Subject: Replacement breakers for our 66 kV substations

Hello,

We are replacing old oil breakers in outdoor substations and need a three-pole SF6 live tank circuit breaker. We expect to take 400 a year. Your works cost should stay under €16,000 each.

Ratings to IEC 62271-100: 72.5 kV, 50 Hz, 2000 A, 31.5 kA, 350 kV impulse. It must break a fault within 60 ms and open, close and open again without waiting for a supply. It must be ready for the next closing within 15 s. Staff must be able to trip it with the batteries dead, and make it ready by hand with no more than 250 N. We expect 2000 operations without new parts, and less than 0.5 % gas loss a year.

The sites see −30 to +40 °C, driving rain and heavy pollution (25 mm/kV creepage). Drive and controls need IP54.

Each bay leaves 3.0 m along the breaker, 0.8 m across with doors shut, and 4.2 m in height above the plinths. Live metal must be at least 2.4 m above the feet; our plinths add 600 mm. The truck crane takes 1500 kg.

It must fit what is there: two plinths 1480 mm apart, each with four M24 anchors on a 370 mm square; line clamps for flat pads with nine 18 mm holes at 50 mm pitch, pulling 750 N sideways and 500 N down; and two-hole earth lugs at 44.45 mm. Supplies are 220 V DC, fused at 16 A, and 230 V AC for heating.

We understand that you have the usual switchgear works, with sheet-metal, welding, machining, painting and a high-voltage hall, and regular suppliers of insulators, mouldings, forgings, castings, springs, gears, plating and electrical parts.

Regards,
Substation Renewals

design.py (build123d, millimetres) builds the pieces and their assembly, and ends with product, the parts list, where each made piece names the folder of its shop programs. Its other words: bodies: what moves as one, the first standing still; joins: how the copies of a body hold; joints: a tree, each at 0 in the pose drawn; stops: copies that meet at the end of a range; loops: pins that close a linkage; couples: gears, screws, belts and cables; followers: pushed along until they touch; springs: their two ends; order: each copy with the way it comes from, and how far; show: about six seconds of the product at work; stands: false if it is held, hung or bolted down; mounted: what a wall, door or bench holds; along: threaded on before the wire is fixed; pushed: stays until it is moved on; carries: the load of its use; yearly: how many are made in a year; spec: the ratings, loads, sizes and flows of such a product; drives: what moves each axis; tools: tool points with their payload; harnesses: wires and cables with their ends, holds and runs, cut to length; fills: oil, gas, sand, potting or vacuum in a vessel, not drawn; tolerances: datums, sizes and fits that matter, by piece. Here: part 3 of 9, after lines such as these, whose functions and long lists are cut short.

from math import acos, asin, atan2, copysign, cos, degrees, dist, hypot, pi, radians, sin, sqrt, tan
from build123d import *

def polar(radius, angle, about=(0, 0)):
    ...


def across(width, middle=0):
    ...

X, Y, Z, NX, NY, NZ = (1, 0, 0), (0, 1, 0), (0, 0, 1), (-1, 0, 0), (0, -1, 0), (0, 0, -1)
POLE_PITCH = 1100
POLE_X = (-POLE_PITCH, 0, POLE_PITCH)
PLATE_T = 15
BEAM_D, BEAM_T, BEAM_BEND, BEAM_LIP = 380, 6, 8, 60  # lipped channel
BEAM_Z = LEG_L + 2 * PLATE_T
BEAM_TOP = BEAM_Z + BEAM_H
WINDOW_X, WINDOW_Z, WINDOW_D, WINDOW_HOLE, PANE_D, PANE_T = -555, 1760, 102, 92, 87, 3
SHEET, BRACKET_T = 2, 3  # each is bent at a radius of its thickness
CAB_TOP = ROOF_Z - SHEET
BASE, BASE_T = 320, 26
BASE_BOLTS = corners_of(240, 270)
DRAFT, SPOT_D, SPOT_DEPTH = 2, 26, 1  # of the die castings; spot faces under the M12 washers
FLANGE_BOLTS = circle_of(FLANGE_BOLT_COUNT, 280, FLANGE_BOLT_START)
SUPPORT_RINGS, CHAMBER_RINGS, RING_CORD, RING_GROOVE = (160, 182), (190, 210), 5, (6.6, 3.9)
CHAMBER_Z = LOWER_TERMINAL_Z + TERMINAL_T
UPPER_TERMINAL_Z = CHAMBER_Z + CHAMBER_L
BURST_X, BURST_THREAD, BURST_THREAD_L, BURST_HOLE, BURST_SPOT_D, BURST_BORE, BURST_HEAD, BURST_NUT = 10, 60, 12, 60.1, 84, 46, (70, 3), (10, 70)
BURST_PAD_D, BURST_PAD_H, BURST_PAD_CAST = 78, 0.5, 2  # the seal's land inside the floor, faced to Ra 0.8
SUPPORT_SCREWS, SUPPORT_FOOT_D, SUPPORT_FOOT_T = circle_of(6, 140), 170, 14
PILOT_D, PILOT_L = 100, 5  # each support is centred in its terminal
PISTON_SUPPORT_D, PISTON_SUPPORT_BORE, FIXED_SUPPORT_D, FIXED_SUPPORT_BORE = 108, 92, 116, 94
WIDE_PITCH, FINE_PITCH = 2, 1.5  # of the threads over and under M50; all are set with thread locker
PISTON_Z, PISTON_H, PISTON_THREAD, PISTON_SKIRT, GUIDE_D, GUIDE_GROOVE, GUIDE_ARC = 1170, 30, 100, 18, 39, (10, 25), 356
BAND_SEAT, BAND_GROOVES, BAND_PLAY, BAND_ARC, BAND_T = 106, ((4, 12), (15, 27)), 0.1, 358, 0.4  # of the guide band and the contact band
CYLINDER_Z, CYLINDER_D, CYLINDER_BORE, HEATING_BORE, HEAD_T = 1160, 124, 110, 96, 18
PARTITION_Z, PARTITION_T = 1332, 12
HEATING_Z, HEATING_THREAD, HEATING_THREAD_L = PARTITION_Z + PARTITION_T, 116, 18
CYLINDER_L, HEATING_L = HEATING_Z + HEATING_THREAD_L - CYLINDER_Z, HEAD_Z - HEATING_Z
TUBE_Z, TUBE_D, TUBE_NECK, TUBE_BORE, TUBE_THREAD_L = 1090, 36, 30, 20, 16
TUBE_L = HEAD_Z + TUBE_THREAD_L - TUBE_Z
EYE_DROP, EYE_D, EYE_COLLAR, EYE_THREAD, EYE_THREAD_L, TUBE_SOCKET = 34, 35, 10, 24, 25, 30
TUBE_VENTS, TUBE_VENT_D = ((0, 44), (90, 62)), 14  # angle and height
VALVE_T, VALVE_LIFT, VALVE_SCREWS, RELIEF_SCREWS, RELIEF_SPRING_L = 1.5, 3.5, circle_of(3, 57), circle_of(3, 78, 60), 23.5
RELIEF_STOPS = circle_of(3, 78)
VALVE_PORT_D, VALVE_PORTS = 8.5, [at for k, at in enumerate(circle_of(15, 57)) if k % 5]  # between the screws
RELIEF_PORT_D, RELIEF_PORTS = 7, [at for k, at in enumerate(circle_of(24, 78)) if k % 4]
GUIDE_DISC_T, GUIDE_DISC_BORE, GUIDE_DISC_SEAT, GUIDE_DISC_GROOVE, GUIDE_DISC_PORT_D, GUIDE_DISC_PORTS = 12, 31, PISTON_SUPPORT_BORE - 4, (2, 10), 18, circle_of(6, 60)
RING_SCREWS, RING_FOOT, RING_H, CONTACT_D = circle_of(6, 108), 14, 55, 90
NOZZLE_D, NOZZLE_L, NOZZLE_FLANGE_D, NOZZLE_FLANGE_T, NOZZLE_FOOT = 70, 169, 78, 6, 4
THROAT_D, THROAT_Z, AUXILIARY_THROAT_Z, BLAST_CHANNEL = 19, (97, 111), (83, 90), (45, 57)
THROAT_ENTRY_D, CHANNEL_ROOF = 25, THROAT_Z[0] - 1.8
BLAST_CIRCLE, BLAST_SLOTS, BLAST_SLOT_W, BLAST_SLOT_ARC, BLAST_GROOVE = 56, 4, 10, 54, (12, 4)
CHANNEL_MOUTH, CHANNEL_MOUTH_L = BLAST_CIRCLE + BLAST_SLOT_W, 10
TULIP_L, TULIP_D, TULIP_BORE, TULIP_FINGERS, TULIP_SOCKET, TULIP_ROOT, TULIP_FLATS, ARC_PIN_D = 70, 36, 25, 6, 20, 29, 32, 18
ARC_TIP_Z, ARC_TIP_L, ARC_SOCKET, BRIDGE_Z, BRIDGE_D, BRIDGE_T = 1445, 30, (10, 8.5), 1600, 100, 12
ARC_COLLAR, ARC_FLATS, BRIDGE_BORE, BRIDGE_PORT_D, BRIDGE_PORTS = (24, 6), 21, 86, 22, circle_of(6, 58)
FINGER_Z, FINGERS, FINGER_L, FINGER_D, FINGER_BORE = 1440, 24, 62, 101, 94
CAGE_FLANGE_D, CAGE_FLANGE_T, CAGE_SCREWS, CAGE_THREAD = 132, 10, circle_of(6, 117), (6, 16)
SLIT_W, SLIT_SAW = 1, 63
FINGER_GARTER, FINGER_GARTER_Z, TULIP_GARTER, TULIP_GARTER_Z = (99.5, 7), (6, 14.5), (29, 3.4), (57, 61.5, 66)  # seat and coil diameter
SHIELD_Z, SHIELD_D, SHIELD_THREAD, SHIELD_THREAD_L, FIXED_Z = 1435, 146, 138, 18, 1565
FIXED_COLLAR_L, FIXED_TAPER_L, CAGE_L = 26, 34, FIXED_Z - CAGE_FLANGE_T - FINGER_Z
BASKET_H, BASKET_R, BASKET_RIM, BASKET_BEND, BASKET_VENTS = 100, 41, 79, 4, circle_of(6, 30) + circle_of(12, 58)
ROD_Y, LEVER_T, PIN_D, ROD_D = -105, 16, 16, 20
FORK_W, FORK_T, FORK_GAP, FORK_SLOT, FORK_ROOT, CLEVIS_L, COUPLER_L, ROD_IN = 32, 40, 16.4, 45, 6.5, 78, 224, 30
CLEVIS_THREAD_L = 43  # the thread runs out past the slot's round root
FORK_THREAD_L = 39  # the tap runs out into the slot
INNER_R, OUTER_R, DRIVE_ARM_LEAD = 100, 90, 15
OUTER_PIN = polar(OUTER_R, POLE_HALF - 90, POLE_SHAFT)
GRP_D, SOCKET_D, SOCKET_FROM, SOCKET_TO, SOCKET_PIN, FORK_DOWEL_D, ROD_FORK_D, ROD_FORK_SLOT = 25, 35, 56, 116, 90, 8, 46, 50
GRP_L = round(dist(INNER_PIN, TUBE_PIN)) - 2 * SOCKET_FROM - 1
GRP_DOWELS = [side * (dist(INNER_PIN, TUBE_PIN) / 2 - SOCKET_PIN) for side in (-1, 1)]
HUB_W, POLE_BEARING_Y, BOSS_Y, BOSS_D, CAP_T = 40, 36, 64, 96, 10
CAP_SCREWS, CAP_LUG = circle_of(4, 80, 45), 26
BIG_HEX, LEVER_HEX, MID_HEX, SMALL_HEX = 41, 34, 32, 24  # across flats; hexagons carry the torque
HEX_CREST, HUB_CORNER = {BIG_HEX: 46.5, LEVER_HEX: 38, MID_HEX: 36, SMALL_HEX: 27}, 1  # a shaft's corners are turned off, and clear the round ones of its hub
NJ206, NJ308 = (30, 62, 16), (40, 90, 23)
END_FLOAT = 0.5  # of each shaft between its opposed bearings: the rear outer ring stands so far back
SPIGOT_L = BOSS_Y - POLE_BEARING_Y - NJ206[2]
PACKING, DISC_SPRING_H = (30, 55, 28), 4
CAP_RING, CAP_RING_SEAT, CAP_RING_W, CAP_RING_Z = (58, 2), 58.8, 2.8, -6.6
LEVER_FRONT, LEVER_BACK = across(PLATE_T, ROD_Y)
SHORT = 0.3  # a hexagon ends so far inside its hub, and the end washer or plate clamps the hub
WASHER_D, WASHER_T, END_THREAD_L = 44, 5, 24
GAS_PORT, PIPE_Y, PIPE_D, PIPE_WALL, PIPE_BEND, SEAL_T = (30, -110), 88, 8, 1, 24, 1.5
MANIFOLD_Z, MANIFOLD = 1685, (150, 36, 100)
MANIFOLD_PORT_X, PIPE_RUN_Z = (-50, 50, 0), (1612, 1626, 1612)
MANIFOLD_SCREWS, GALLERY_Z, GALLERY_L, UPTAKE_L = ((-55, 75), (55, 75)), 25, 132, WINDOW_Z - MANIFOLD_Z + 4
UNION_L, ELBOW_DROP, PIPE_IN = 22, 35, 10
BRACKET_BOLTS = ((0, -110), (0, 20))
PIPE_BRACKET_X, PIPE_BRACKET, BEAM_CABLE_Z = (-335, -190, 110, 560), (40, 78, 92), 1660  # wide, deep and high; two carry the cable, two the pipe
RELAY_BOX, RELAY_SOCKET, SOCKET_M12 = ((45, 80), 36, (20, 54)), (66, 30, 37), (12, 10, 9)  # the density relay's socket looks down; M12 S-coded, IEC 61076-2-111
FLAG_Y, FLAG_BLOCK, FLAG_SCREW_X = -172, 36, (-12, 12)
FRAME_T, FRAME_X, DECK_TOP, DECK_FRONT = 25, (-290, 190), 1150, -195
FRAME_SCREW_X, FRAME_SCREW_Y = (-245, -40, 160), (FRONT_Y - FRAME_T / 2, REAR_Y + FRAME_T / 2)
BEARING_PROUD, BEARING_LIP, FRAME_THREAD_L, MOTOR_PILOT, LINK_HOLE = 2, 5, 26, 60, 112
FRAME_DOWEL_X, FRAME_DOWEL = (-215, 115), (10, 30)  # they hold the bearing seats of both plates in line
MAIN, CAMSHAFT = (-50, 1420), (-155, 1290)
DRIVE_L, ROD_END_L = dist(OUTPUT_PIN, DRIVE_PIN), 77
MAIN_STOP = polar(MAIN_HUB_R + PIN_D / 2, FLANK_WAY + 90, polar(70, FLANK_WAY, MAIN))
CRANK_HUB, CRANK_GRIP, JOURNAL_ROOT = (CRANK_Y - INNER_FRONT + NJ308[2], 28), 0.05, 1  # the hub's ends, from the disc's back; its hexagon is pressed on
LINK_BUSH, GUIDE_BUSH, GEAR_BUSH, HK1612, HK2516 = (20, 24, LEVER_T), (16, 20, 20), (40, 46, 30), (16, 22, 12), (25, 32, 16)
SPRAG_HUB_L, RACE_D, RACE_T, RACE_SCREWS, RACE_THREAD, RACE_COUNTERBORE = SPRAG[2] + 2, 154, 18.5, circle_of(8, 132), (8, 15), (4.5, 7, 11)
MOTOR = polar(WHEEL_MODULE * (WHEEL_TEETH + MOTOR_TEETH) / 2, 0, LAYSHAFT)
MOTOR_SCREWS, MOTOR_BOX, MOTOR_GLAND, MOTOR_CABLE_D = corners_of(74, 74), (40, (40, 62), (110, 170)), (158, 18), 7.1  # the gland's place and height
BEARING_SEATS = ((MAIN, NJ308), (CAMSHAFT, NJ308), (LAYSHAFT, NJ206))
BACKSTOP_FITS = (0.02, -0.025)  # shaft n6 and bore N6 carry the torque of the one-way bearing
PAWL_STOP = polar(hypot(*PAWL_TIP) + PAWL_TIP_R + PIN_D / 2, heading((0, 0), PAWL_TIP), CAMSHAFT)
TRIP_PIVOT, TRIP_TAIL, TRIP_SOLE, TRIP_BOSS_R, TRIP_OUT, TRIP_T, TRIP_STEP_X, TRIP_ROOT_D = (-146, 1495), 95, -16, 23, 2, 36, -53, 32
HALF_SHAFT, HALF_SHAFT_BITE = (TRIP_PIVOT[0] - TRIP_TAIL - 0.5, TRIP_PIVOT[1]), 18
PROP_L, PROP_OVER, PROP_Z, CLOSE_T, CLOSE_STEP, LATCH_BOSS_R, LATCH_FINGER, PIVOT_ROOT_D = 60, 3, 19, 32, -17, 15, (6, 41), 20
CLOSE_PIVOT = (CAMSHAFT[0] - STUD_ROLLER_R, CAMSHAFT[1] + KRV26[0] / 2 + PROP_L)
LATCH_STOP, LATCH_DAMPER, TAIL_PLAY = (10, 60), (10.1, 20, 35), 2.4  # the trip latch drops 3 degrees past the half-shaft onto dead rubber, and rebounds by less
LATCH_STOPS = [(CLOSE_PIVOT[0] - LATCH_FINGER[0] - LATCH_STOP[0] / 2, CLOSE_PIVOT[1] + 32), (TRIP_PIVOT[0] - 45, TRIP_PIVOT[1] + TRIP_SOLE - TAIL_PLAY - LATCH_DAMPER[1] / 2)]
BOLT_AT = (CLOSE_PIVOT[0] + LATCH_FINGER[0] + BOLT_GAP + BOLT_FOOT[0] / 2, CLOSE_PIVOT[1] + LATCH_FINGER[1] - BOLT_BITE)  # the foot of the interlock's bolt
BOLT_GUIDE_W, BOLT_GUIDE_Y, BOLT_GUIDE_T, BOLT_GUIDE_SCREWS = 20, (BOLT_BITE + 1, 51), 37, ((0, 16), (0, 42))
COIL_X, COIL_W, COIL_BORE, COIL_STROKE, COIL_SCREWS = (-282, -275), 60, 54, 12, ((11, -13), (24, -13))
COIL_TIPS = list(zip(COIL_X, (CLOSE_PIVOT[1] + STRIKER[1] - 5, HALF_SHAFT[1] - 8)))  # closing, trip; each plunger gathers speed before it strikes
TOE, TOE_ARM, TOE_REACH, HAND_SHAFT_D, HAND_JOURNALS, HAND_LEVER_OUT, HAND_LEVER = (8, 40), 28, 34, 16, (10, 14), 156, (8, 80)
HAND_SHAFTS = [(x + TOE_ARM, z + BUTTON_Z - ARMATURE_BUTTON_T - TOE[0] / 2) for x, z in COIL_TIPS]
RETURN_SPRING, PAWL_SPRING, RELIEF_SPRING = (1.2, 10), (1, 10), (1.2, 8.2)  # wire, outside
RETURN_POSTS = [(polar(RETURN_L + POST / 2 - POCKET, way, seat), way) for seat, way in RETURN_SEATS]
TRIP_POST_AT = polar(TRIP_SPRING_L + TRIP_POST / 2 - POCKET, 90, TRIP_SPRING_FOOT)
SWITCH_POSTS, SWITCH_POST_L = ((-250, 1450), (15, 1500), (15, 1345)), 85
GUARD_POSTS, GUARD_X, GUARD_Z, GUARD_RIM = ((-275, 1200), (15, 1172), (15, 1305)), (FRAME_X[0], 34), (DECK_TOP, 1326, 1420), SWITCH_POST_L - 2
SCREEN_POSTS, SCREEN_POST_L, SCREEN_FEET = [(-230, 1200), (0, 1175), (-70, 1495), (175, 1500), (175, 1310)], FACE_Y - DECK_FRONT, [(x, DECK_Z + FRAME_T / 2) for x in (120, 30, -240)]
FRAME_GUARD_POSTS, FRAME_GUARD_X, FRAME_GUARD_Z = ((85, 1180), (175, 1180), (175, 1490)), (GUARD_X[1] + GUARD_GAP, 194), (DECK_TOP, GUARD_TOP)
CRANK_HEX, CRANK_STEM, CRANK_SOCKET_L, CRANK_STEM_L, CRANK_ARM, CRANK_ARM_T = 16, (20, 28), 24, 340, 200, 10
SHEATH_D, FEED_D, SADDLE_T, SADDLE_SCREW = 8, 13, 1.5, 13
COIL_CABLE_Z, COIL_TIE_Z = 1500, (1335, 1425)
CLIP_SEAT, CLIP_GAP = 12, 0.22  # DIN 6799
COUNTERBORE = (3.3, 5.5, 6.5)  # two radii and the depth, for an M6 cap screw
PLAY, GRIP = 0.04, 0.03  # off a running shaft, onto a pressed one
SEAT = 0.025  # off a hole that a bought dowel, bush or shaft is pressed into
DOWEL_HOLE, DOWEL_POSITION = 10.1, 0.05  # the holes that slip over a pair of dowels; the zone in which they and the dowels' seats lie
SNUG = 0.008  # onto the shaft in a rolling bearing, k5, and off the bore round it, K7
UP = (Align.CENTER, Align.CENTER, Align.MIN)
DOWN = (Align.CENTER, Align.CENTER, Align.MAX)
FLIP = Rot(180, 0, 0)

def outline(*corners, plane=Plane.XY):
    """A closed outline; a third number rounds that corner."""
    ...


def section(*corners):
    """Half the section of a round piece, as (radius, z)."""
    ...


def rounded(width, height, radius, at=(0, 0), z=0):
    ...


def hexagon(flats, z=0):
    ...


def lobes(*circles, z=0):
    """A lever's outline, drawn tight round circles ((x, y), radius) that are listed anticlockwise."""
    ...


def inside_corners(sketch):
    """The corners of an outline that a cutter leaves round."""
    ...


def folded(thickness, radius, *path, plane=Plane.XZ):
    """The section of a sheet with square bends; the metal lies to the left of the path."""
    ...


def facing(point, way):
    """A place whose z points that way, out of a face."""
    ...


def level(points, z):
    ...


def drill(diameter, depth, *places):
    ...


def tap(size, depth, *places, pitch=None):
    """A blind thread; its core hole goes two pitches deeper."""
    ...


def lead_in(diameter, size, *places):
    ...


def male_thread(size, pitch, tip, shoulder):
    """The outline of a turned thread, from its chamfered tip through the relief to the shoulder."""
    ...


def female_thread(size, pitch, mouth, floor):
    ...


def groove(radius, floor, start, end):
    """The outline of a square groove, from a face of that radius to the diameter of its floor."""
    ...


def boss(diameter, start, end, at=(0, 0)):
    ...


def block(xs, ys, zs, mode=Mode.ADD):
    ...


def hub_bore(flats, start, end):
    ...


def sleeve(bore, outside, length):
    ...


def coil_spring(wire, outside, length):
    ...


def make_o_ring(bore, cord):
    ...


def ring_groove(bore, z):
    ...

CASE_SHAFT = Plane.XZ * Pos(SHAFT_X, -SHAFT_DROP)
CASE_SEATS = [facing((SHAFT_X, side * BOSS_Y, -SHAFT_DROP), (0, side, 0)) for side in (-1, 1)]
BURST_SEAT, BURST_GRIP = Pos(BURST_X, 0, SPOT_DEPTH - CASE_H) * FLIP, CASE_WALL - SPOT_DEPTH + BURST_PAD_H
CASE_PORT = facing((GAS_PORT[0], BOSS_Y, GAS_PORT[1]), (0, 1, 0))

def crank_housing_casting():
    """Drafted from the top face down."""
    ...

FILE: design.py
def make_crank_housing():
    """The pole's base; the case under it hangs inside the beam"""
    with BuildPart() as part:
        add(crank_housing_casting())
        drill(BOSS_D + 2, 10, *[seat * Pos(0, 0, 10) for seat in CASE_SEATS])
        drill(28, 10, CASE_PORT * Pos(0, 0, 10))
        with Locations(CASE_SHAFT):
            Cylinder((NJ206[1] - SNUG) / 2, 2 * BOSS_Y, mode=Mode.SUBTRACT)
        lead_in(NJ206[1] - SNUG, 1, *CASE_SEATS)
        tap(8, 18, *each(CASE_SEATS, CAP_SCREWS))
        drill(12, 20, CASE_PORT)
        drill(BURST_SPOT_D, SPOT_DEPTH, BURST_SEAT * up(SPOT_DEPTH))
        drill(BURST_SPOT_D, BURST_PAD_CAST, BURST_SEAT * up(-BURST_GRIP))
        drill(BURST_HOLE, BURST_GRIP, BURST_SEAT)
        drill(18, BASE_T, *level(BASE_BOLTS, BASE_T))
        tap(12, BASE_T, *level(FLANGE_BOLTS, BASE_T))
        for bore in SUPPORT_RINGS:
            ring_groove(bore, BASE_T - RING_GROOVE[1])
    return part.part


def make_bursting_disc():
    """If an arc stands in the pole it vents into the beam and out under its ends, long before the porcelain would burst. Its O-ring lies on the faced land inside the housing."""
    floor = -BURST_GRIP
    with BuildPart() as part:
        boss(BURST_HEAD[0], floor - BURST_HEAD[1], floor)
        boss(BURST_THREAD, floor, BURST_THREAD_L)
        Hole(BURST_BORE / 2)
        boss(BURST_BORE, 4, 4.5)
    return part.part


# ======== Pole drive


def bearing_cap(spigot, *middle):
    """A flange whose spigot carries an O-ring and holds the bearing's outer ring."""
    r = NJ206[1] / 2 - PLAY
    with BuildPart() as part:
        revolve(section((r - 0.6, -spigot), (r, 1.5 - spigot), *groove(r, CAP_RING_SEAT, *across(CAP_RING_W, CAP_RING_Z)), (r, 0),
                        (BOSS_D / 2, 0), (BOSS_D / 2, CAP_T), *middle))
        drill(9, CAP_T, *level(CAP_SCREWS, CAP_T))
    return part.part


def make_seal_cap():
    floor = DISC_SPRING_H + PACKING[2] - SPIGOT_L
    return bearing_cap(SPIGOT_L, (32.5, CAP_T), (32.5, floor + 7), (31.5, floor + 8), (15.25, floor + 8), (15.25, floor), (PACKING[1] / 2, floor),
                       (PACKING[1] / 2, 1.5 - SPIGOT_L), (PACKING[1] / 2 + 0.5, -SPIGOT_L))


def make_blind_cap():
    spigot = SPIGOT_L - END_FLOAT
    return bearing_cap(spigot, (0, CAP_T), (0, 2 - spigot), (PACKING[1] / 2, 2 - spigot), (PACKING[1] / 2, -spigot))


def make_disc_spring():
    with BuildPart() as part:
        revolve(section((27.3, 0), (27.3, 2), (17, DISC_SPRING_H), (15.5, DISC_SPRING_H), (15.5, 2), (25.8, 0)))
    return part.part


def over_flats(size, pressed=None):
    return size + (CRANK_GRIP if size == pressed else -PLAY)


def shaft(*steps, tapped=(), pressed=None):
    """Steps (size, from y, to y, hexagon or not) along a shaft whose z points to the front. Round steps have a lead-in; tapped ends take an M10 screw; pressed names a tight hexagon."""
    for size, start, end, flats in steps:
        if flats:
            with BuildSketch(Plane.XY.offset(-end)) as seat:
                Circle(HEX_CREST[size] / 2)
                RegularPolygon(over_flats(size, pressed) / 2, 6, major_radius=False, mode=Mode.INTERSECT)
            extrude(seat.sketch, end - start)
        else:
            r = size / 2
            revolve(section((0, -end), (r - 0.4, -end), (r, 1 - end), (r, -1 - start), (r - 0.4, -start), (0, -start)))
    for y, way in tapped:
        tap(10, END_THREAD_L, facing((0, 0, -y), (0, 0, way)))


def make_pole_shaft():
    with BuildPart() as part:
        shaft((NJ206[0] + SNUG, LEVER_BACK, POLE_BEARING_Y + NJ206[2], False), (MID_HEX, *across(HUB_W), True), (SMALL_HEX, LEVER_FRONT + SHORT, LEVER_BACK, True),
              tapped=[(LEVER_FRONT + SHORT, 1)])
    return part.part


def make_pole_spacer():
    return sleeve(NJ206[0] + 0.1, 40, POLE_BEARING_Y - HUB_W / 2)


def make_end_washer():
    return sleeve(11, WASHER_D, WASHER_T)


def inner_lever_casting():
    with BuildPart() as part:
        extrude(lobes(((0, 0), 30), ((INNER_R, 0), PIN_D)), LEVER_T / 2 - 1.5, both=True)
        Cylinder(26, HUB_W)
        fillet(part.edges(Select.NEW), 3)
        boss(2 * PIN_D - 4, *across(LEVER_T), (INNER_R, 0))
        fillet(part.edges(Select.NEW), 1)
    return part.part


def make_inner_lever():
    with BuildPart() as part:
        add(inner_lever_casting())
        hub_bore(MID_HEX, *across(HUB_W))
        drill(PIN_D, LEVER_T, (INNER_R, 0, LEVER_T / 2))
    return part.part


def outer_lever(*pins):
    with BuildPart() as part:
        with BuildSketch() as arms:
            for pin in pins:
                add(lobes(((0, 0), 25), (pin, PIN_D)))
            if pins[1:]:
                fillet(inside_corners(arms), 12)
        extrude(amount=PLATE_T)
        hub_bore(SMALL_HEX, 0, PLATE_T)
        drill(PIN_D, PLATE_T, *level(pins, PLATE_T))
    return part.part


def make_outer_lever():
    return outer_lever((0, -OUTER_R))


def make_bell_crank():
    return outer_lever((0, -OUTER_R), polar(INNER_R, DRIVE_ARM_LEAD))


def clipped_end(z):
    """The end of a 16 mm pin beyond z, with the groove for its clip."""
    r = (PIN_D - PLAY) / 2
    return *groove(r, CLIP_SEAT, z + 0.2, z + 1.55), (r, z + 4), (r - 1, z + 5), (0, z + 5)


def make_link_pin():
    with BuildPart() as part:
        revolve(section((0, -FORK_T / 2 - 4), (10, -FORK_T / 2 - 4), (11, -FORK_T / 2 - 3), (11, -FORK_T / 2), ((PIN_D - PLAY) / 2, -FORK_T / 2), *clipped_end(FORK_T / 2)))
    return part.part


def fork(depth):
    """The slot of a fork whose pin lies along z and whose shank points along x."""
    extrude(Plane.XZ * rounded(2 * depth, FORK_GAP, FORK_ROOT), FORK_W, both=True, mode=Mode.SUBTRACT)


def clevis_casting():
    r = FORK_W / 2
    with BuildPart() as part:
        extrude(outline((-r, -r, r), (CLEVIS_L, -r), (CLEVIS_L, r), (-r, r, r)), FORK_T / 2, both=True)
        fork(FORK_SLOT)
    return part.part


def make_clevis():
    with BuildPart() as part:
        add(clevis_casting())
        Hole(PIN_D / 2)
        tap(ROD_D, CLEVIS_THREAD_L, facing((CLEVIS_L, 0, 0), (1, 0, 0)))
    return part.part


def rod_coupler_casting():
    near, far = FORK_T / 2, FORK_T / 2 + 10
    half = [(-CLEVIS_L, near), (16, near, 8), (28, far, 8), (COUPLER_L - 30, far, 8), (COUPLER_L, near)]
    with BuildPart() as part:
        extrude(outline(*half, *[(x, -z, *r) for x, z, *r in half[::-1]], plane=Plane.XZ), FORK_W / 2, both=True)
        fork(FORK_SLOT + 3)
        extrude(Plane.XZ * rounded(COUPLER_L - 68, FORK_T + 4, FORK_ROOT, (COUPLER_L / 2, 0)), FORK_W / 2, both=True, mode=Mode.SUBTRACT)
    return part.part


def make_rod_coupler():
    """It joins the two pull rods on the middle pole's lever; the drive rod passes through its wide window."""
    with BuildPart() as part:
        add(rod_coupler_casting())
        Hole(PIN_D / 2)
        tap(ROD_D, FORK_THREAD_L, facing((-CLEVIS_L, 0, 0), (-1, 0, 0)), facing((COUPLER_L, 0, 0), (1, 0, 0)))
    return part.part


def rod_fork_section():
    r, neck, socket = ROD_FORK_D / 2, SOCKET_D / 2, GRP_D / 2 + 0.1
    return outline((-18, 0), (-18, r, 10), (ROD_FORK_SLOT + 2, r), (ROD_FORK_SLOT + 12, neck), (SOCKET_TO, neck, 3), (SOCKET_TO, socket), (SOCKET_FROM, socket), (SOCKET_FROM, 0))


def make_rod_fork():
    """Round, for an even field; the insulating rod is glued and pinned in its socket."""
    with BuildPart() as part:
        revolve(rod_fork_section(), Axis.X)
        block(across(2 * SOCKET_TO + 2), across(2 * ROD_FORK_D), across(FORK_T), Mode.INTERSECT)
        fork(ROD_FORK_SLOT)
        Hole(PIN_D / 2)
        drill(FORK_DOWEL_D - SEAT, FORK_T, (SOCKET_PIN, 0, FORK_T / 2))
    return part.part


def make_insulating_rod():
    with BuildPart() as part:
        Cylinder(GRP_D / 2, GRP_L)
        drill(FORK_DOWEL_D, GRP_D, *[facing((GRP_D / 2, 0, z), (1, 0, 0)) for z in GRP_DOWELS])
    return part.part


PULL_ROD_L = [POLE_PITCH - CLEVIS_L - end + 2 * ROD_IN for end in (CLEVIS_L, COUPLER_L)]
DRIVE_ROD_L = round(DRIVE_L - CLEVIS_L - ROD_END_L + 2 * ROD_IN)
ROD_THREAD_L, ROD_CHAMFER = 55, 1.5


def threaded_rod(length):
    with BuildPart() as part:
        boss(ROD_D, 0, length)
        chamfer(part.edges().filter_by(GeomType.CIRCLE), ROD_CHAMFER)
    return part.part


def make_left_pull_rod():
    return threaded_rod(PULL_ROD_L[0])


def make_right_pull_rod():
    return threaded_rod(PULL_ROD_L[1])


def make_drive_rod():
    return threaded_rod(DRIVE_ROD_L)


def make_rod_end():
    with BuildPart() as part:
        extrude(lobes(((0, 0), 27), ((40, 0), 13)), 6.5, both=True)
        Cylinder(13, LEVER_T)
        with Locations(facing((ROD_END_L, 0, 0), (1, 0, 0))):
            Cylinder(14, 46, align=DOWN)
            Cylinder(17.5, 12, align=DOWN)
        Hole(10)
        drill(ROD_D, 40, facing((ROD_END_L, 0, 0), (1, 0, 0)))
    return part.part

def make_flag_block():
    with BuildPart() as part:
        Box(FLAG_BLOCK, FLAG_BLOCK, FLAG_BLOCK)
        drill(ROD_D + 0.5, FLAG_BLOCK, facing((FLAG_BLOCK / 2, 0, -0.25), (1, 0, 0)))
        drill(5, FLAG_BLOCK / 2, *[(x, 0, FLAG_BLOCK / 2) for x in FLAG_SCREW_X])
        drill(6, FLAG_BLOCK / 2, Pos(0, 0, -FLAG_BLOCK / 2) * FLIP)
    return part.part


def make_position_flag():
    """It rides on the pull rod and fills the window only while the contacts are closed."""
    top = WINDOW_Z + WINDOW_D / 2 - OUTER_PIN[1] - FLAG_BLOCK / 2
    with BuildPart() as part:
        extrude(folded(SHEET, SHEET, (FLAG_Y - ROD_Y, top), (FLAG_Y - ROD_Y, 0), (15, 0), plane=Plane.YZ), WINDOW_D / 2, both=True)
        drill(5.5, SHEET, *[(x, 0, SHEET) for x in FLAG_SCREW_X])
    return part.part


# ======== Interrupter


def support_foot(face, way, back):
    """The outline of a support's pilot and foot, from the bore round to the tube."""
    pilot, r = PILOT_D / 2 - PLAY, SUPPORT_FOOT_D / 2
    corners = [(pilot - 0.5, -PILOT_L), (pilot, 1 - PILOT_L), (pilot, 0), (r, 0), (r, SUPPORT_FOOT_T - 2), (r - 2, SUPPORT_FOOT_T), (back / 2, SUPPORT_FOOT_T, 5)]
    return [(radius, face + way * z, *rest) for radius, z, *rest in corners]


def piston_support_windows():
    """The exhaust, and the way to the rod's pin."""
    return Plane.XZ * rounded(32, 66, 12, (0, TUBE_Z - EYE_DROP - CHAMBER_Z - 12))


def make_piston_support():
    top, bore = PISTON_Z - CHAMBER_Z, PISTON_SUPPORT_BORE / 2
    floor = top - PISTON_SKIRT - 3 * WIDE_PITCH
    with BuildPart() as part:
        revolve(section((bore, -PILOT_L), *support_foot(0, 1, PISTON_SUPPORT_D), (PISTON_SUPPORT_D / 2, top), *female_thread(PISTON_THREAD, WIDE_PITCH, top, floor), (bore, floor)))
        drill(9, SUPPORT_FOOT_T, *level(SUPPORT_SCREWS, SUPPORT_FOOT_T))
        extrude(piston_support_windows(), PISTON_SUPPORT_D, both=True, mode=Mode.SUBTRACT)
    return part.part


def make_piston():
    """Refill ports lie on the inner circle, relief ports on the outer; the grooves take the guide band, the contact band and the tube's guide."""
    r, lip = CYLINDER_BORE / 2 - 0.5, TUBE_D / 2 + 0.5
    grooves = [corner for ends in BAND_GROOVES for corner in groove(r, BAND_SEAT, *ends)]
    with BuildPart() as part:
        revolve(section((lip, 0), (45, 0), (45, -PISTON_SKIRT), *male_thread(PISTON_THREAD, WIDE_PITCH, -PISTON_SKIRT, 0), (r, 0), *grooves,
                        (r, PISTON_H - 1), (r - 1, PISTON_H), (lip, PISTON_H), *groove(lip, GUIDE_D, *GUIDE_GROOVE)[::-1]))
        drill(VALVE_PORT_D, PISTON_H, *level(VALVE_PORTS, PISTON_H))
        drill(RELIEF_PORT_D, PISTON_H, *level(RELIEF_PORTS, PISTON_H))
        tap(4, 9, *level(VALVE_SCREWS, PISTON_H), *[Pos(x, y) * FLIP for x, y in RELIEF_SCREWS + RELIEF_STOPS])
    return part.part


def make_guide_disc():
    """Clamped between tube and eye, it runs in the piston support: the moving contact's second guide, 80 to 200 under the first."""
    r = PISTON_SUPPORT_BORE / 2 - 0.5
    with BuildPart() as part:
        revolve(section((GUIDE_DISC_BORE / 2, 0), (r, 0), *groove(r, GUIDE_DISC_SEAT, *GUIDE_DISC_GROOVE), (r, GUIDE_DISC_T), (GUIDE_DISC_BORE / 2, GUIDE_DISC_T)))
        drill(GUIDE_DISC_PORT_D, GUIDE_DISC_T, *level(GUIDE_DISC_PORTS, GUIDE_DISC_T))
    return part.part


def make_guide_band(floor, bore, ends):
    seat, r, (low, high) = floor / 2, bore / 2 - PLAY, ends
    width = high - low - BAND_PLAY
    with BuildPart() as part:
        revolve(section((seat, 0), (r, 0), (r, width), (seat, width)), revolution_arc=BAND_ARC)
    return part.part


def make_contact_band():
    """An arched spring strip that carries the current from the cylinder to the piston."""
    seat, r, (low, high), ramp = BAND_SEAT / 2, CYLINDER_BORE / 2 - BAND_T, BAND_GROOVES[1], 5
    width = high - low - BAND_PLAY
    arch = [(seat, 0), (r, ramp), (r, width - ramp), (seat, width)]
    with BuildPart() as part:
        revolve(section(*arch, *[(radius + BAND_T, z) for radius, z in arch[::-1]]), revolution_arc=BAND_ARC)
    return part.part


def make_tube_guide():
    """A split band, shut in by its groove at both ends; its gap takes up what it grows and shrinks."""
    bore, r, width = TUBE_D / 2 + PLAY, GUIDE_D / 2, GUIDE_GROOVE[1] - GUIDE_GROOVE[0] - 2 * BAND_PLAY
    with BuildPart() as part:
        revolve(section((bore, 0), (r, 0), (r, width), (bore, width)), revolution_arc=GUIDE_ARC)
    return part.part


def valve_plate(bore, outside, screws):
    with BuildPart() as part:
        boss(outside, 0, VALVE_T)
        Hole(bore / 2)
        drill(5.3, VALVE_T, *level(screws, VALVE_T))
    return part.part


def make_check_valve_plate():
    return valve_plate(45, 68, VALVE_SCREWS)


def make_relief_valve_plate():
    return valve_plate(68, 88, RELIEF_SCREWS + RELIEF_STOPS)


def make_relief_spring():
    """Three of them let the valve open at 0.15 MPa; fully open, it holds the chamber to 0.21."""
    return coil_spring(*RELIEF_SPRING, RELIEF_SPRING_L)


def make_actuating_tube():
    shoulder, r, neck, bore = PARTITION_Z - TUBE_Z, TUBE_D / 2, TUBE_NECK / 2, TUBE_BORE / 2
    seat, step = (GUIDE_DISC_BORE - PLAY) / 2, GUIDE_DISC_T
    with BuildPart() as part:
        revolve(section((seat, SHORT), (seat, step), (r - 0.5, step), (r, step + 2), (r, shoulder), (neck, shoulder), (neck, TUBE_L - 1), (neck - 1, TUBE_L), (bore, TUBE_L),
                        (bore, TUBE_SOCKET), *female_thread(EYE_THREAD, FINE_PITCH, SHORT, TUBE_SOCKET)[::-1]))
        drill(TUBE_VENT_D, TUBE_D, *[facing((*polar(r, way), z), (*polar(1, way), 0)) for way, z in TUBE_VENTS])
    return part.part


def make_tube_eye():
    """It screws into the tube; its cone turns the hot gas out through the side vents."""
    end, plug = -EYE_DROP - 17, TUBE_BORE / 2 - 0.3
    with BuildPart() as part:
        revolve(section((0, end), (EYE_D / 2, end, 12), (EYE_D / 2, 0), *male_thread(EYE_THREAD, FINE_PITCH, EYE_THREAD_L, 0)[::-1], (plug, EYE_THREAD_L), (plug, 36), (1, 47), (0, 47)))
        for side in (-1, 1):
            block(across(EYE_D), (side * LEVER_T / 2, side * EYE_D), (end, -EYE_COLLAR), Mode.SUBTRACT)
        drill(PIN_D, LEVER_T, facing((0, LEVER_T / 2, -EYE_DROP), (0, 1, 0)))
    return part.part


def make_partition():
    with BuildPart() as part:
        boss(CYLINDER_BORE - 0.1, 0, PARTITION_T)
        Hole(TUBE_NECK / 2 + 0.05)
        chamfer(part.edges().filter_by(GeomType.CIRCLE), 0.5)
        drill(VALVE_PORT_D, PARTITION_T, *level(VALVE_PORTS, PARTITION_T))
        drill(4, PARTITION_T, *level(VALVE_SCREWS, PARTITION_T))
    return part.part


def make_puffer_cylinder():
    """Its honed bore is the compression chamber, between piston and partition."""
    r, floor = CYLINDER_BORE / 2, HEATING_Z - CYLINDER_Z - 2 * WIDE_PITCH
    with BuildPart() as part:
        revolve(section((r, 4), (r + 1.5, 0), (CYLINDER_D / 2, 0, 3), (CYLINDER_D / 2, CYLINDER_L), *female_thread(HEATING_THREAD, WIDE_PITCH, CYLINDER_L, floor), (r, floor)))
    return part.part


def blast_slots():
    """The way from the heating chamber into the blast channel: 1370 mm2, against 538 through throat and tulip."""
    with BuildSketch() as slots:
        with PolarLocations(0, BLAST_SLOTS, 180 / BLAST_SLOTS):
            SlotArc(Edge.make_circle(BLAST_CIRCLE / 2, start_angle=-BLAST_SLOT_ARC / 2, end_angle=BLAST_SLOT_ARC / 2), BLAST_SLOT_W)
    return slots.sketch


def make_heating_chamber():
    """It stores the gas that the arc heats. Its shoulder passes the current to the cylinder, and its rim stands on the partition.
    A ring groove joins its slots to those of the auxiliary nozzle, however that is turned."""
    r, neck, roof, (width, depth) = HEATING_BORE / 2, TUBE_NECK / 2 + 0.05, HEATING_L - HEAD_T, BLAST_GROOVE
    with BuildPart() as part:
        revolve(section((r, 0), *male_thread(HEATING_THREAD, WIDE_PITCH, 0, HEATING_THREAD_L), (CYLINDER_D / 2, HEATING_THREAD_L), (CYLINDER_D / 2, HEATING_L),
                        (neck, HEATING_L), (neck, roof), (r, roof)))
        extrude(blast_slots(), HEATING_L, mode=Mode.SUBTRACT)
        revolve(section(*[(BLAST_CIRCLE / 2 + i * width / 2, HEATING_L - k * depth) for i, k in ((-1, 0), (-1, 1), (1, 1), (1, 0))]), mode=Mode.SUBTRACT)
        tap(6, 15, *level(RING_SCREWS, HEATING_L))
    return part.part


def make_contact_ring():
    """The moving main contact; it clamps the feet of both nozzles."""
    r, bore, recess, depth = CYLINDER_D / 2, NOZZLE_D / 2 + 0.1, NOZZLE_FLANGE_D / 2 + 0.1, NOZZLE_FOOT + NOZZLE_FLANGE_T
    with BuildPart() as part:
        revolve(section((recess, 0), (r, 0), (r, RING_FOOT - 1.5), (r - 1.5, RING_FOOT), (CONTACT_D / 2, RING_FOOT), (CONTACT_D / 2, RING_H, 5),
                        (bore + 1, RING_H), (bore, RING_H - 1), (bore, depth), (recess, depth)))
        with Locations(*level(RING_SCREWS, RING_FOOT)):
            CounterBoreHole(*COUNTERBORE)
    return part.part


def make_main_nozzle():
    """The arcing pin plugs its throat until the contacts are far enough apart; the gas then blows out through the cone."""
    r, flange, channel, throat = NOZZLE_D / 2, NOZZLE_FLANGE_D / 2, BLAST_CHANNEL[1] / 2, THROAT_D / 2
    with BuildPart() as part:
        revolve(section((CHANNEL_MOUTH / 2, 0), (flange, 0), (flange, NOZZLE_FLANGE_T), (r, NOZZLE_FLANGE_T), (r, NOZZLE_L, 2), (r - 6, NOZZLE_L), (2 * throat, THROAT_Z[1] + 14),
                        (throat, THROAT_Z[1], 5), (throat, THROAT_Z[0]), (THROAT_ENTRY_D / 2, CHANNEL_ROOF), (channel, CHANNEL_ROOF, 8), (channel, CHANNEL_MOUTH_L)))
    return part.part


def make_auxiliary_nozzle():
    """It covers the tulip, and is the inner wall of the blast channel."""
    r, flange, bore, throat, (roof, top) = BLAST_CHANNEL[0] / 2, NOZZLE_FLANGE_D / 2, TULIP_D / 2 + 0.2, THROAT_D / 2 + 0.25, AUXILIARY_THROAT_Z
    with BuildPart() as part:
        revolve(section((bore, 0), (flange, 0), (flange, NOZZLE_FOOT), (r, NOZZLE_FOOT), (r, top, 7), (throat, top, 2), (throat, roof), (bore, roof)))
        extrude(blast_slots(), NOZZLE_FOOT, mode=Mode.SUBTRACT)
    return part.part


def tulip_slits(start, end):
    with Locations((0, 0, start)), PolarLocations(0, TULIP_FINGERS // 2, angular_range=180):
        Box(TULIP_D, SLIT_W, end - start, align=UP, mode=Mode.SUBTRACT)


def garter_grooves(radius, heights, seat, coil):
    """The coil lies on the floor, between the two edges."""
    depth = radius - seat / 2
    width = round(2 * sqrt(depth * (coil - depth)) + 0.2, 1)
    return [corner for z in heights for corner in groove(radius, seat, *across(width, z))]


def make_garter_spring(seat, coil):
    """A tension spring, wound round the fingers and hooked to itself; it presses them onto the other contact."""
    return make_o_ring(seat, coil)


def make_tulip():
    """The moving arcing contact; screwed onto the tube by its two flats, it clamps cylinder and partition. Three garters press each finger on with 47 N; it follows the burn-off by 0.5."""
    r, bore = TULIP_D / 2, TULIP_BORE / 2
    with BuildPart() as part:
        revolve(section((r, 0), (r, TULIP_ROOT - 3), (15, TULIP_ROOT - 1), *garter_grooves(15, TULIP_GARTER_Z, *TULIP_GARTER), (15, TULIP_L), (bore, TULIP_L), (bore, TULIP_SOCKET),
                        *female_thread(TUBE_NECK, FINE_PITCH, 0, TULIP_SOCKET)[::-1]))
        for side in (-1, 1):
            block(across(TULIP_D), (side * TULIP_FLATS / 2, side * r), (TULIP_SOCKET + 1, TULIP_ROOT), Mode.SUBTRACT)
        tulip_slits(TULIP_ROOT, TULIP_L)
    return part.part


def make_tulip_tip():
    """It is brazed onto the end of its finger, and by a tongue to the finger's inside."""
    r, bore, lap = ARC_PIN_D / 2, TULIP_BORE / 2, 9
    with BuildPart() as part:
        revolve(section((bore, -lap), (bore, 0), (15, 0), (15, 10, 2), (r, 10, 3), (r, 2), (10, 0), (10, -lap)), revolution_arc=360 / TULIP_FINGERS)
        tulip_slits(-lap, 10)
    return part.part


ARC_PIN_L = BRIDGE_Z - ARC_TIP_Z - ARC_TIP_L


def make_arcing_pin():
    r, spigot, tip, end = ARC_PIN_D / 2, ARC_SOCKET[0] / 2 - 0.05, 0.5 - ARC_SOCKET[1], ARC_PIN_L + 30
    collar, neck = ARC_COLLAR[0] / 2, ARC_PIN_L - ARC_COLLAR[1]
    with BuildPart() as part:
        revolve(section((0, tip), (spigot, tip), (spigot, 0), (r, 0), (r, neck, 1), (collar, neck), (collar, ARC_PIN_L), (6, ARC_PIN_L), (6, end - 1.2), (4.8, end), (0, end)))
        for side in (-1, 1):
            block(across(2 * collar), (side * ARC_FLATS / 2, side * collar), (neck, ARC_PIN_L), Mode.SUBTRACT)
    return part.part


def arcing_tip_blank():
    with BuildPart() as part:
        revolve(section((0, 0), (ARC_PIN_D / 2, 0, 8), (ARC_PIN_D / 2, ARC_TIP_L), (0, ARC_TIP_L)))
    return part.part


def make_arcing_tip():
    with BuildPart() as part:
        add(arcing_tip_blank())
        drill(*ARC_SOCKET, (0, 0, ARC_TIP_L))
    return part.part


def make_pin_bridge():
    """A cup whose floor carries the arcing pin. It centres the finger cage in the fixed support, and its flange is bolted between them."""
    r, spigot, bore, floor, face = BRIDGE_D / 2 - PLAY, FINGER_BORE / 2 - PLAY, BRIDGE_BORE / 2, BRIDGE_Z - FIXED_Z, -CAGE_FLANGE_T
    with BuildPart() as part:
        revolve(section((bore, face - 4), (spigot - 0.5, face - 4), (spigot, face - 3), (spigot, face), (CAGE_FLANGE_D / 2, face), (CAGE_FLANGE_D / 2, 0), (r, 0),
                        (r, floor + BRIDGE_T - 1), (r - 0.5, floor + BRIDGE_T), (6.05, floor + BRIDGE_T), (6.05, floor), (bore, floor, 2)))
        drill(BRIDGE_PORT_D, BRIDGE_T, *level(BRIDGE_PORTS, floor + BRIDGE_T))
        drill(6.6, CAGE_FLANGE_T, *CAGE_SCREWS)
    return part.part


SLIT_SAW_AT = (CONTACT_D + SLIT_SAW) / 2 - 3


def make_finger_cage():
    """The fixed main contact: fingers sawn from one tube, which two garters press on with 33 N each. Six screws on spring washers clamp its silvered flange."""
    r, back, bore, neck = CONTACT_D / 2, FINGER_D / 2, FINGER_BORE / 2, CAGE_L - CAGE_FLANGE_T
    with BuildSketch(Plane.XZ) as slit:
        SlotCenterPoint((SLIT_SAW_AT, 0), (SLIT_SAW_AT, FINGER_L), SLIT_SAW)
        Rectangle(FINGER_D + 3, 2 * neck, mode=Mode.INTERSECT)
    with BuildPart() as part:
        revolve(section((bore, 0), (back - 1.5, 0), (back, 1.5), *garter_grooves(back, FINGER_GARTER_Z, *FINGER_GARTER), (back, neck, 0.8),
                        (CAGE_FLANGE_D / 2, neck), (CAGE_FLANGE_D / 2, CAGE_L), (bore, CAGE_L), (bore, 12), (r, 8), (r, 4)))
        extrude([Rot(0, 0, 360 * k / FINGERS) * slit.sketch.face() for k in range(FINGERS)], SLIT_W / 2, both=True, mode=Mode.SUBTRACT)
        drill(6.6, CAGE_FLANGE_T, *level(CAGE_SCREWS, CAGE_L))
    return part.part


def make_shield():
    top, bore = FIXED_Z + SHIELD_THREAD_L - SHIELD_Z, SHIELD_THREAD / 2 - 2
    floor = top - SHIELD_THREAD_L - 2 * WIDE_PITCH
    with BuildPart() as part:
        revolve(section((48, 1), (49, 0), (SHIELD_D / 2, 0, 12), (SHIELD_D / 2, top), *female_thread(SHIELD_THREAD, WIDE_PITCH, top, floor), (bore, floor), (bore, 3.5, 6), (49, 3.5), (48, 2.5)))
    return part.part


def fixed_support_windows():
    """The exhaust."""
    return Plane.YZ * rounded(40, 56, 18, (0, 140))


def make_fixed_support():
    top, seat, bore, nest = UPPER_TERMINAL_Z - FIXED_Z, BRIDGE_Z + BRIDGE_T - FIXED_Z + 1, FIXED_SUPPORT_BORE / 2, BRIDGE_D / 2
    with BuildPart() as part:
        revolve(section((bore, top + PILOT_L), *support_foot(top, -1, FIXED_SUPPORT_D), (FIXED_SUPPORT_D / 2, FIXED_COLLAR_L + FIXED_TAPER_L), (SHIELD_D / 2, FIXED_COLLAR_L),
                        (SHIELD_D / 2, SHIELD_THREAD_L), *male_thread(SHIELD_THREAD, WIDE_PITCH, 0, SHIELD_THREAD_L)[::-1], (nest + 0.5, 0), (nest, 0.5), (nest, seat), (bore, seat)))
        drill(8, SUPPORT_FOOT_T, *level(SUPPORT_SCREWS, top))
        tap(*CAGE_THREAD, *under(CAGE_SCREWS, 0))
        extrude(fixed_support_windows(), FIXED_SUPPORT_D, both=True, mode=Mode.SUBTRACT)
    return part.part


def make_sieve_basket():
    with BuildPart() as part:
        revolve(folded(SHEET, BASKET_BEND, (0, -BASKET_H), (BASKET_R, -BASKET_H), (BASKET_R, 0), (BASKET_RIM, 0)))
        drill(9, SHEET, *level(SUPPORT_SCREWS, SHEET))
        drill(8, SHEET, *level([(0, 0), *BASKET_VENTS], SHEET - BASKET_H))
    return part.part


def make_sieve_pack():
    with BuildPart() as part:
        boss(77, 0, BASKET_H - 2 * SHEET)
        chamfer(part.edges().filter_by(GeomType.CIRCLE), 6)
    return part.part


# ======== Gas system


def make_relay_bracket():
    """The rear leg carries the manifold; the front leg shows in the window once the flag has left it."""
    back, top = PIPE_Y - MANIFOLD[1] / 2, BEAM_TOP - BEAM_T
    with BuildPart() as part:
        extrude(folded(BRACKET_T, BRACKET_T, (back, MANIFOLD_Z + 20 - top), (back, 0), (FLAG_Y + 12, 0), (FLAG_Y + 12, WINDOW_Z - WINDOW_D / 2 - top), plane=Plane.YZ),
                MANIFOLD[0] / 2, both=True)
        drill(9, BRACKET_T, *BRACKET_BOLTS, *[facing((x, back, MANIFOLD_Z + z - top), (0, 1, 0)) for x, z in MANIFOLD_SCREWS])
    return part.part


def make_manifold():
    """One gallery joins the fill valve, the three pipes and the density relay."""
    length, depth, height = MANIFOLD
    end, relay = facing((length / 2, 0, GALLERY_Z), (1, 0, 0)), facing((0, depth / 2, WINDOW_Z - MANIFOLD_Z), (0, 1, 0))
    ports = [Pos(x, 0) * FLIP for x in MANIFOLD_PORT_X]
    with BuildPart() as part:
        Box(length, depth, height, align=UP)
        drill(14, GALLERY_L, end)
        tap(20, 13, end, relay, pitch=FINE_PITCH)
        drill(8, depth / 2 + 4, relay)
        tap(12, 12, *ports, pitch=FINE_PITCH)
        drill(8, GALLERY_Z, *ports)
        drill(8, UPTAKE_L, FLIP)
        tap(8, 16, *[facing((x, -depth / 2, z), (0, -1, 0)) for x, z in MANIFOLD_SCREWS])
    return part.part


def pipe_run(pole):
    """How far a pipe drops from the manifold, runs along the beam and rises to its pole."""
    return (MANIFOLD_Z - SEAL_T - UNION_L + PIPE_IN - PIPE_RUN_Z[pole], POLE_X[pole] + GAS_PORT[0] - WINDOW_X - MANIFOLD_PORT_X[pole],
            BEAM_TOP + GAS_PORT[1] - ELBOW_DROP + PIPE_IN - PIPE_RUN_Z[pole])


def gas_pipe(pole):
    start, span, end = pipe_run(pole)
    with BuildPart() as part:
        with BuildLine(Plane.XZ):
            FilletPolyline((0, start), (0, 0), (span, 0), (span, end), radius=PIPE_BEND)
        with BuildSketch(Plane.XY.offset(start)):
            Circle(PIPE_D / 2)
            Circle(PIPE_D / 2 - PIPE_WALL, mode=Mode.SUBTRACT)
        sweep()
    return part.part


def make_left_gas_pipe():
    return gas_pipe(0)


def make_middle_gas_pipe():
    return gas_pipe(1)


def make_right_gas_pipe():
    return gas_pipe(2)


def make_pipe_bracket():
    """Its foot lies on the beam's rear lip; the pipes and the density relay's cable pass its face."""
    width, depth, height = PIPE_BRACKET
    with BuildPart() as part:
        extrude(folded(BEAM_T, BEAM_T, (0, height), (0, 0), (depth, 0), plane=Plane.YZ), width / 2, both=True)
        drill(5, BEAM_T, *[facing((0, 0, z + SADDLE_SCREW - BEAM_Z - BEAM_T), NY) for z in (PIPE_RUN_Z[2], BEAM_CABLE_Z)])
    return part.part


def make_pipe_union():
    with BuildPart() as part:
        boss(12, -10, 10)
        extrude(hexagon(17), 6)
        extrude(hexagon(17, 9), UNION_L - 9)
        Hole(3)
        drill(PIPE_D, PIPE_IN, (0, 0, UNION_L))
    return part.part


def make_pole_coupling():
    """An elbow that shuts when its pipe is taken off; the outlet points along +y."""
    out = PIPE_Y - BOSS_Y - SEAL_T
    mouth = Plane((0, ELBOW_DROP, out), z_dir=(0, 1, 0))
    with BuildPart() as part:
        boss(12, -12, 0)
        extrude(hexagon(22), 8)
        boss(20, 8, out + 11)
        with Locations(mouth):
            Cylinder(7, ELBOW_DROP, align=DOWN)
        extrude(mouth * hexagon(17), -13)
        drill(6, out + 15, Pos(0, 0, -12) * FLIP)
        drill(5.5, ELBOW_DROP, mouth)
        drill(PIPE_D, PIPE_IN, mouth)
    return part.part


def make_fill_valve():
    with BuildPart() as part:
        boss(20, -12, 0)
        extrude(hexagon(30), 12)
        boss(26, 12, 28)
        boss(32, 28, 48)
        drill(8, 36, Pos(0, 0, -12) * FLIP)
    return part.part


def make_density_relay():
    with BuildPart() as part:
        boss(20, -12, 0)
        extrude(hexagon(27), 14)
        revolve(section((0, 14), (48, 14, 4), (48, 58), (51, 58), (51, 68, 2), (45, 68), (45, 65), (0, 65)))
        block(across(2), (-36, 8), (65, 66))
        with Locations((0, 0, 65)), PolarLocations(39, 11, 135, 270, endpoint=True):
            Box(7, 1, 0.6, mode=Mode.SUBTRACT)
        block(RELAY_BOX[0], across(RELAY_BOX[1]), RELAY_BOX[2])
        with Locations(facing(RELAY_SOCKET, Y)):
            Cylinder(SOCKET_M12[0] / 2, RELAY_SOCKET[1] - RELAY_BOX[1] / 2, align=DOWN)
        drill(*SOCKET_M12[1:], facing(RELAY_SOCKET, Y))
        with Locations(facing(RELAY_SOCKET, Y)), PolarLocations(2.9, 4):
            Cylinder(0.75, SOCKET_M12[2], align=DOWN)
        drill(4, 20, Pos(0, 0, -12) * FLIP)
    return part.part


# ======== Spring mechanism; flat pieces lie as seen from the front


def seat_depth(width, at_rear):
    return width - BEARING_PROUD + (END_FLOAT if at_rear else 0)


def frame_plate(inner_face, way, fits):
    """What both plates share: the outline, a window, the bearing seats in the inner face and the threads in the edges."""
    block(FRAME_X, (DECK_TOP, CAB_TOP), (0, FRAME_T))
    extrude(rounded(120, 220, 25, (100, 1415)), FRAME_T, mode=Mode.SUBTRACT)
    for (at, (bore, outside, width)), fit in zip(BEARING_SEATS, fits):
        drill(outside - 2 * BEARING_LIP, FRAME_T, (*at, FRAME_T))
        drill(outside + fit, seat_depth(width, way > 0), facing((*at, inner_face), (0, 0, way)))
    tap(12, FRAME_THREAD_L, *[facing((x, z, FRAME_T / 2), (0, up, 0)) for x in FRAME_SCREW_X for z, up in ((DECK_TOP, -1), (CAB_TOP, 1))])
    drill(DOWEL_HOLE, FRAME_DOWEL[1] / 2 + 2, *[facing((x, DECK_TOP, FRAME_T / 2), (0, -1, 0)) for x in FRAME_DOWEL_X])
    tap(*SMALL_THREAD, facing(TIE_HOLE, NX))


FRONT_FITS, REAR_FITS = (-SNUG, -SNUG, BACKSTOP_FITS[1]), (-SNUG, -SNUG, -SNUG)
FRONT_PINS = ((PIVOT_ROOT_D, [CLOSE_PIVOT]), (TRIP_ROOT_D, [TRIP_PIVOT]), (PIN_D - SEAT, [MAIN_STOP]), (HK1612[1] - SEAT, [HALF_SHAFT]),
              (LATCH_STOP[0] - SEAT, LATCH_STOPS), (HAND_JOURNALS[0], HAND_SHAFTS))
INTERLOCK_SCREWS = [(BOLT_AT[0] + x, BOLT_AT[1] + y) for x, y in BOLT_GUIDE_SCREWS]
FRONT_THREADS = ((6, 18, [(MOTOR[0] + x, MOTOR[1] + y) for x, y in MOTOR_SCREWS] + [at for at, way in RETURN_POSTS] + [TRIP_POST_AT] + SCREEN_POSTS),
                 (5, 13, [(tip[0] + x, tip[1] + y) for tip in COIL_TIPS for x, y in COIL_SCREWS]))  # size, depth, places
POST_THREAD, REAR_POSTS = (6, 14), SWITCH_POSTS + GUARD_POSTS + FRAME_GUARD_POSTS
SMALL_THREAD, TIE_HOLE, CRANK_HOLE = (5, 10), (FRAME_X[0], COIL_CABLE_Z - SADDLE_SCREW, FRAME_T / 2), CRANK_STEM[1] + 1
COIL_TIE_HOLES = [(FRAME_X[0], z, FRAME_T / 2) for z in COIL_TIE_Z]


def make_front_plate():
    with BuildPart() as part:
        frame_plate(0, -1, FRONT_FITS)
        tap(*SMALL_THREAD, *[facing(at, NX) for at in COIL_TIE_HOLES])
        drill(MOTOR_PILOT, FRAME_T, (*MOTOR, FRAME_T))
        drill(6.6, FRAME_T, *level(INTERLOCK_SCREWS, FRAME_T))
        for diameter, places in FRONT_PINS:
            drill(diameter, FRAME_T, *level(places, FRAME_T))
        for size, depth, places in FRONT_THREADS:
            tap(size, depth, *level(places, FRAME_T))
    return part.part

def make_rear_plate():
    with BuildPart() as part:
        frame_plate(FRAME_T, 1, REAR_FITS)
        drill(PIN_D - SEAT, FRAME_T, (*PAWL_STOP, FRAME_T))
        drill(CRANK_HOLE, FRAME_T, (*MOTOR, FRAME_T))
        tap(*POST_THREAD, *[Pos(*at) * FLIP for at in REAR_POSTS])
        tap(*RACE_THREAD, *[(CAMSHAFT[0] + x, CAMSHAFT[1] + y, FRAME_T) for x, y in RACE_SCREWS])
    return part.part
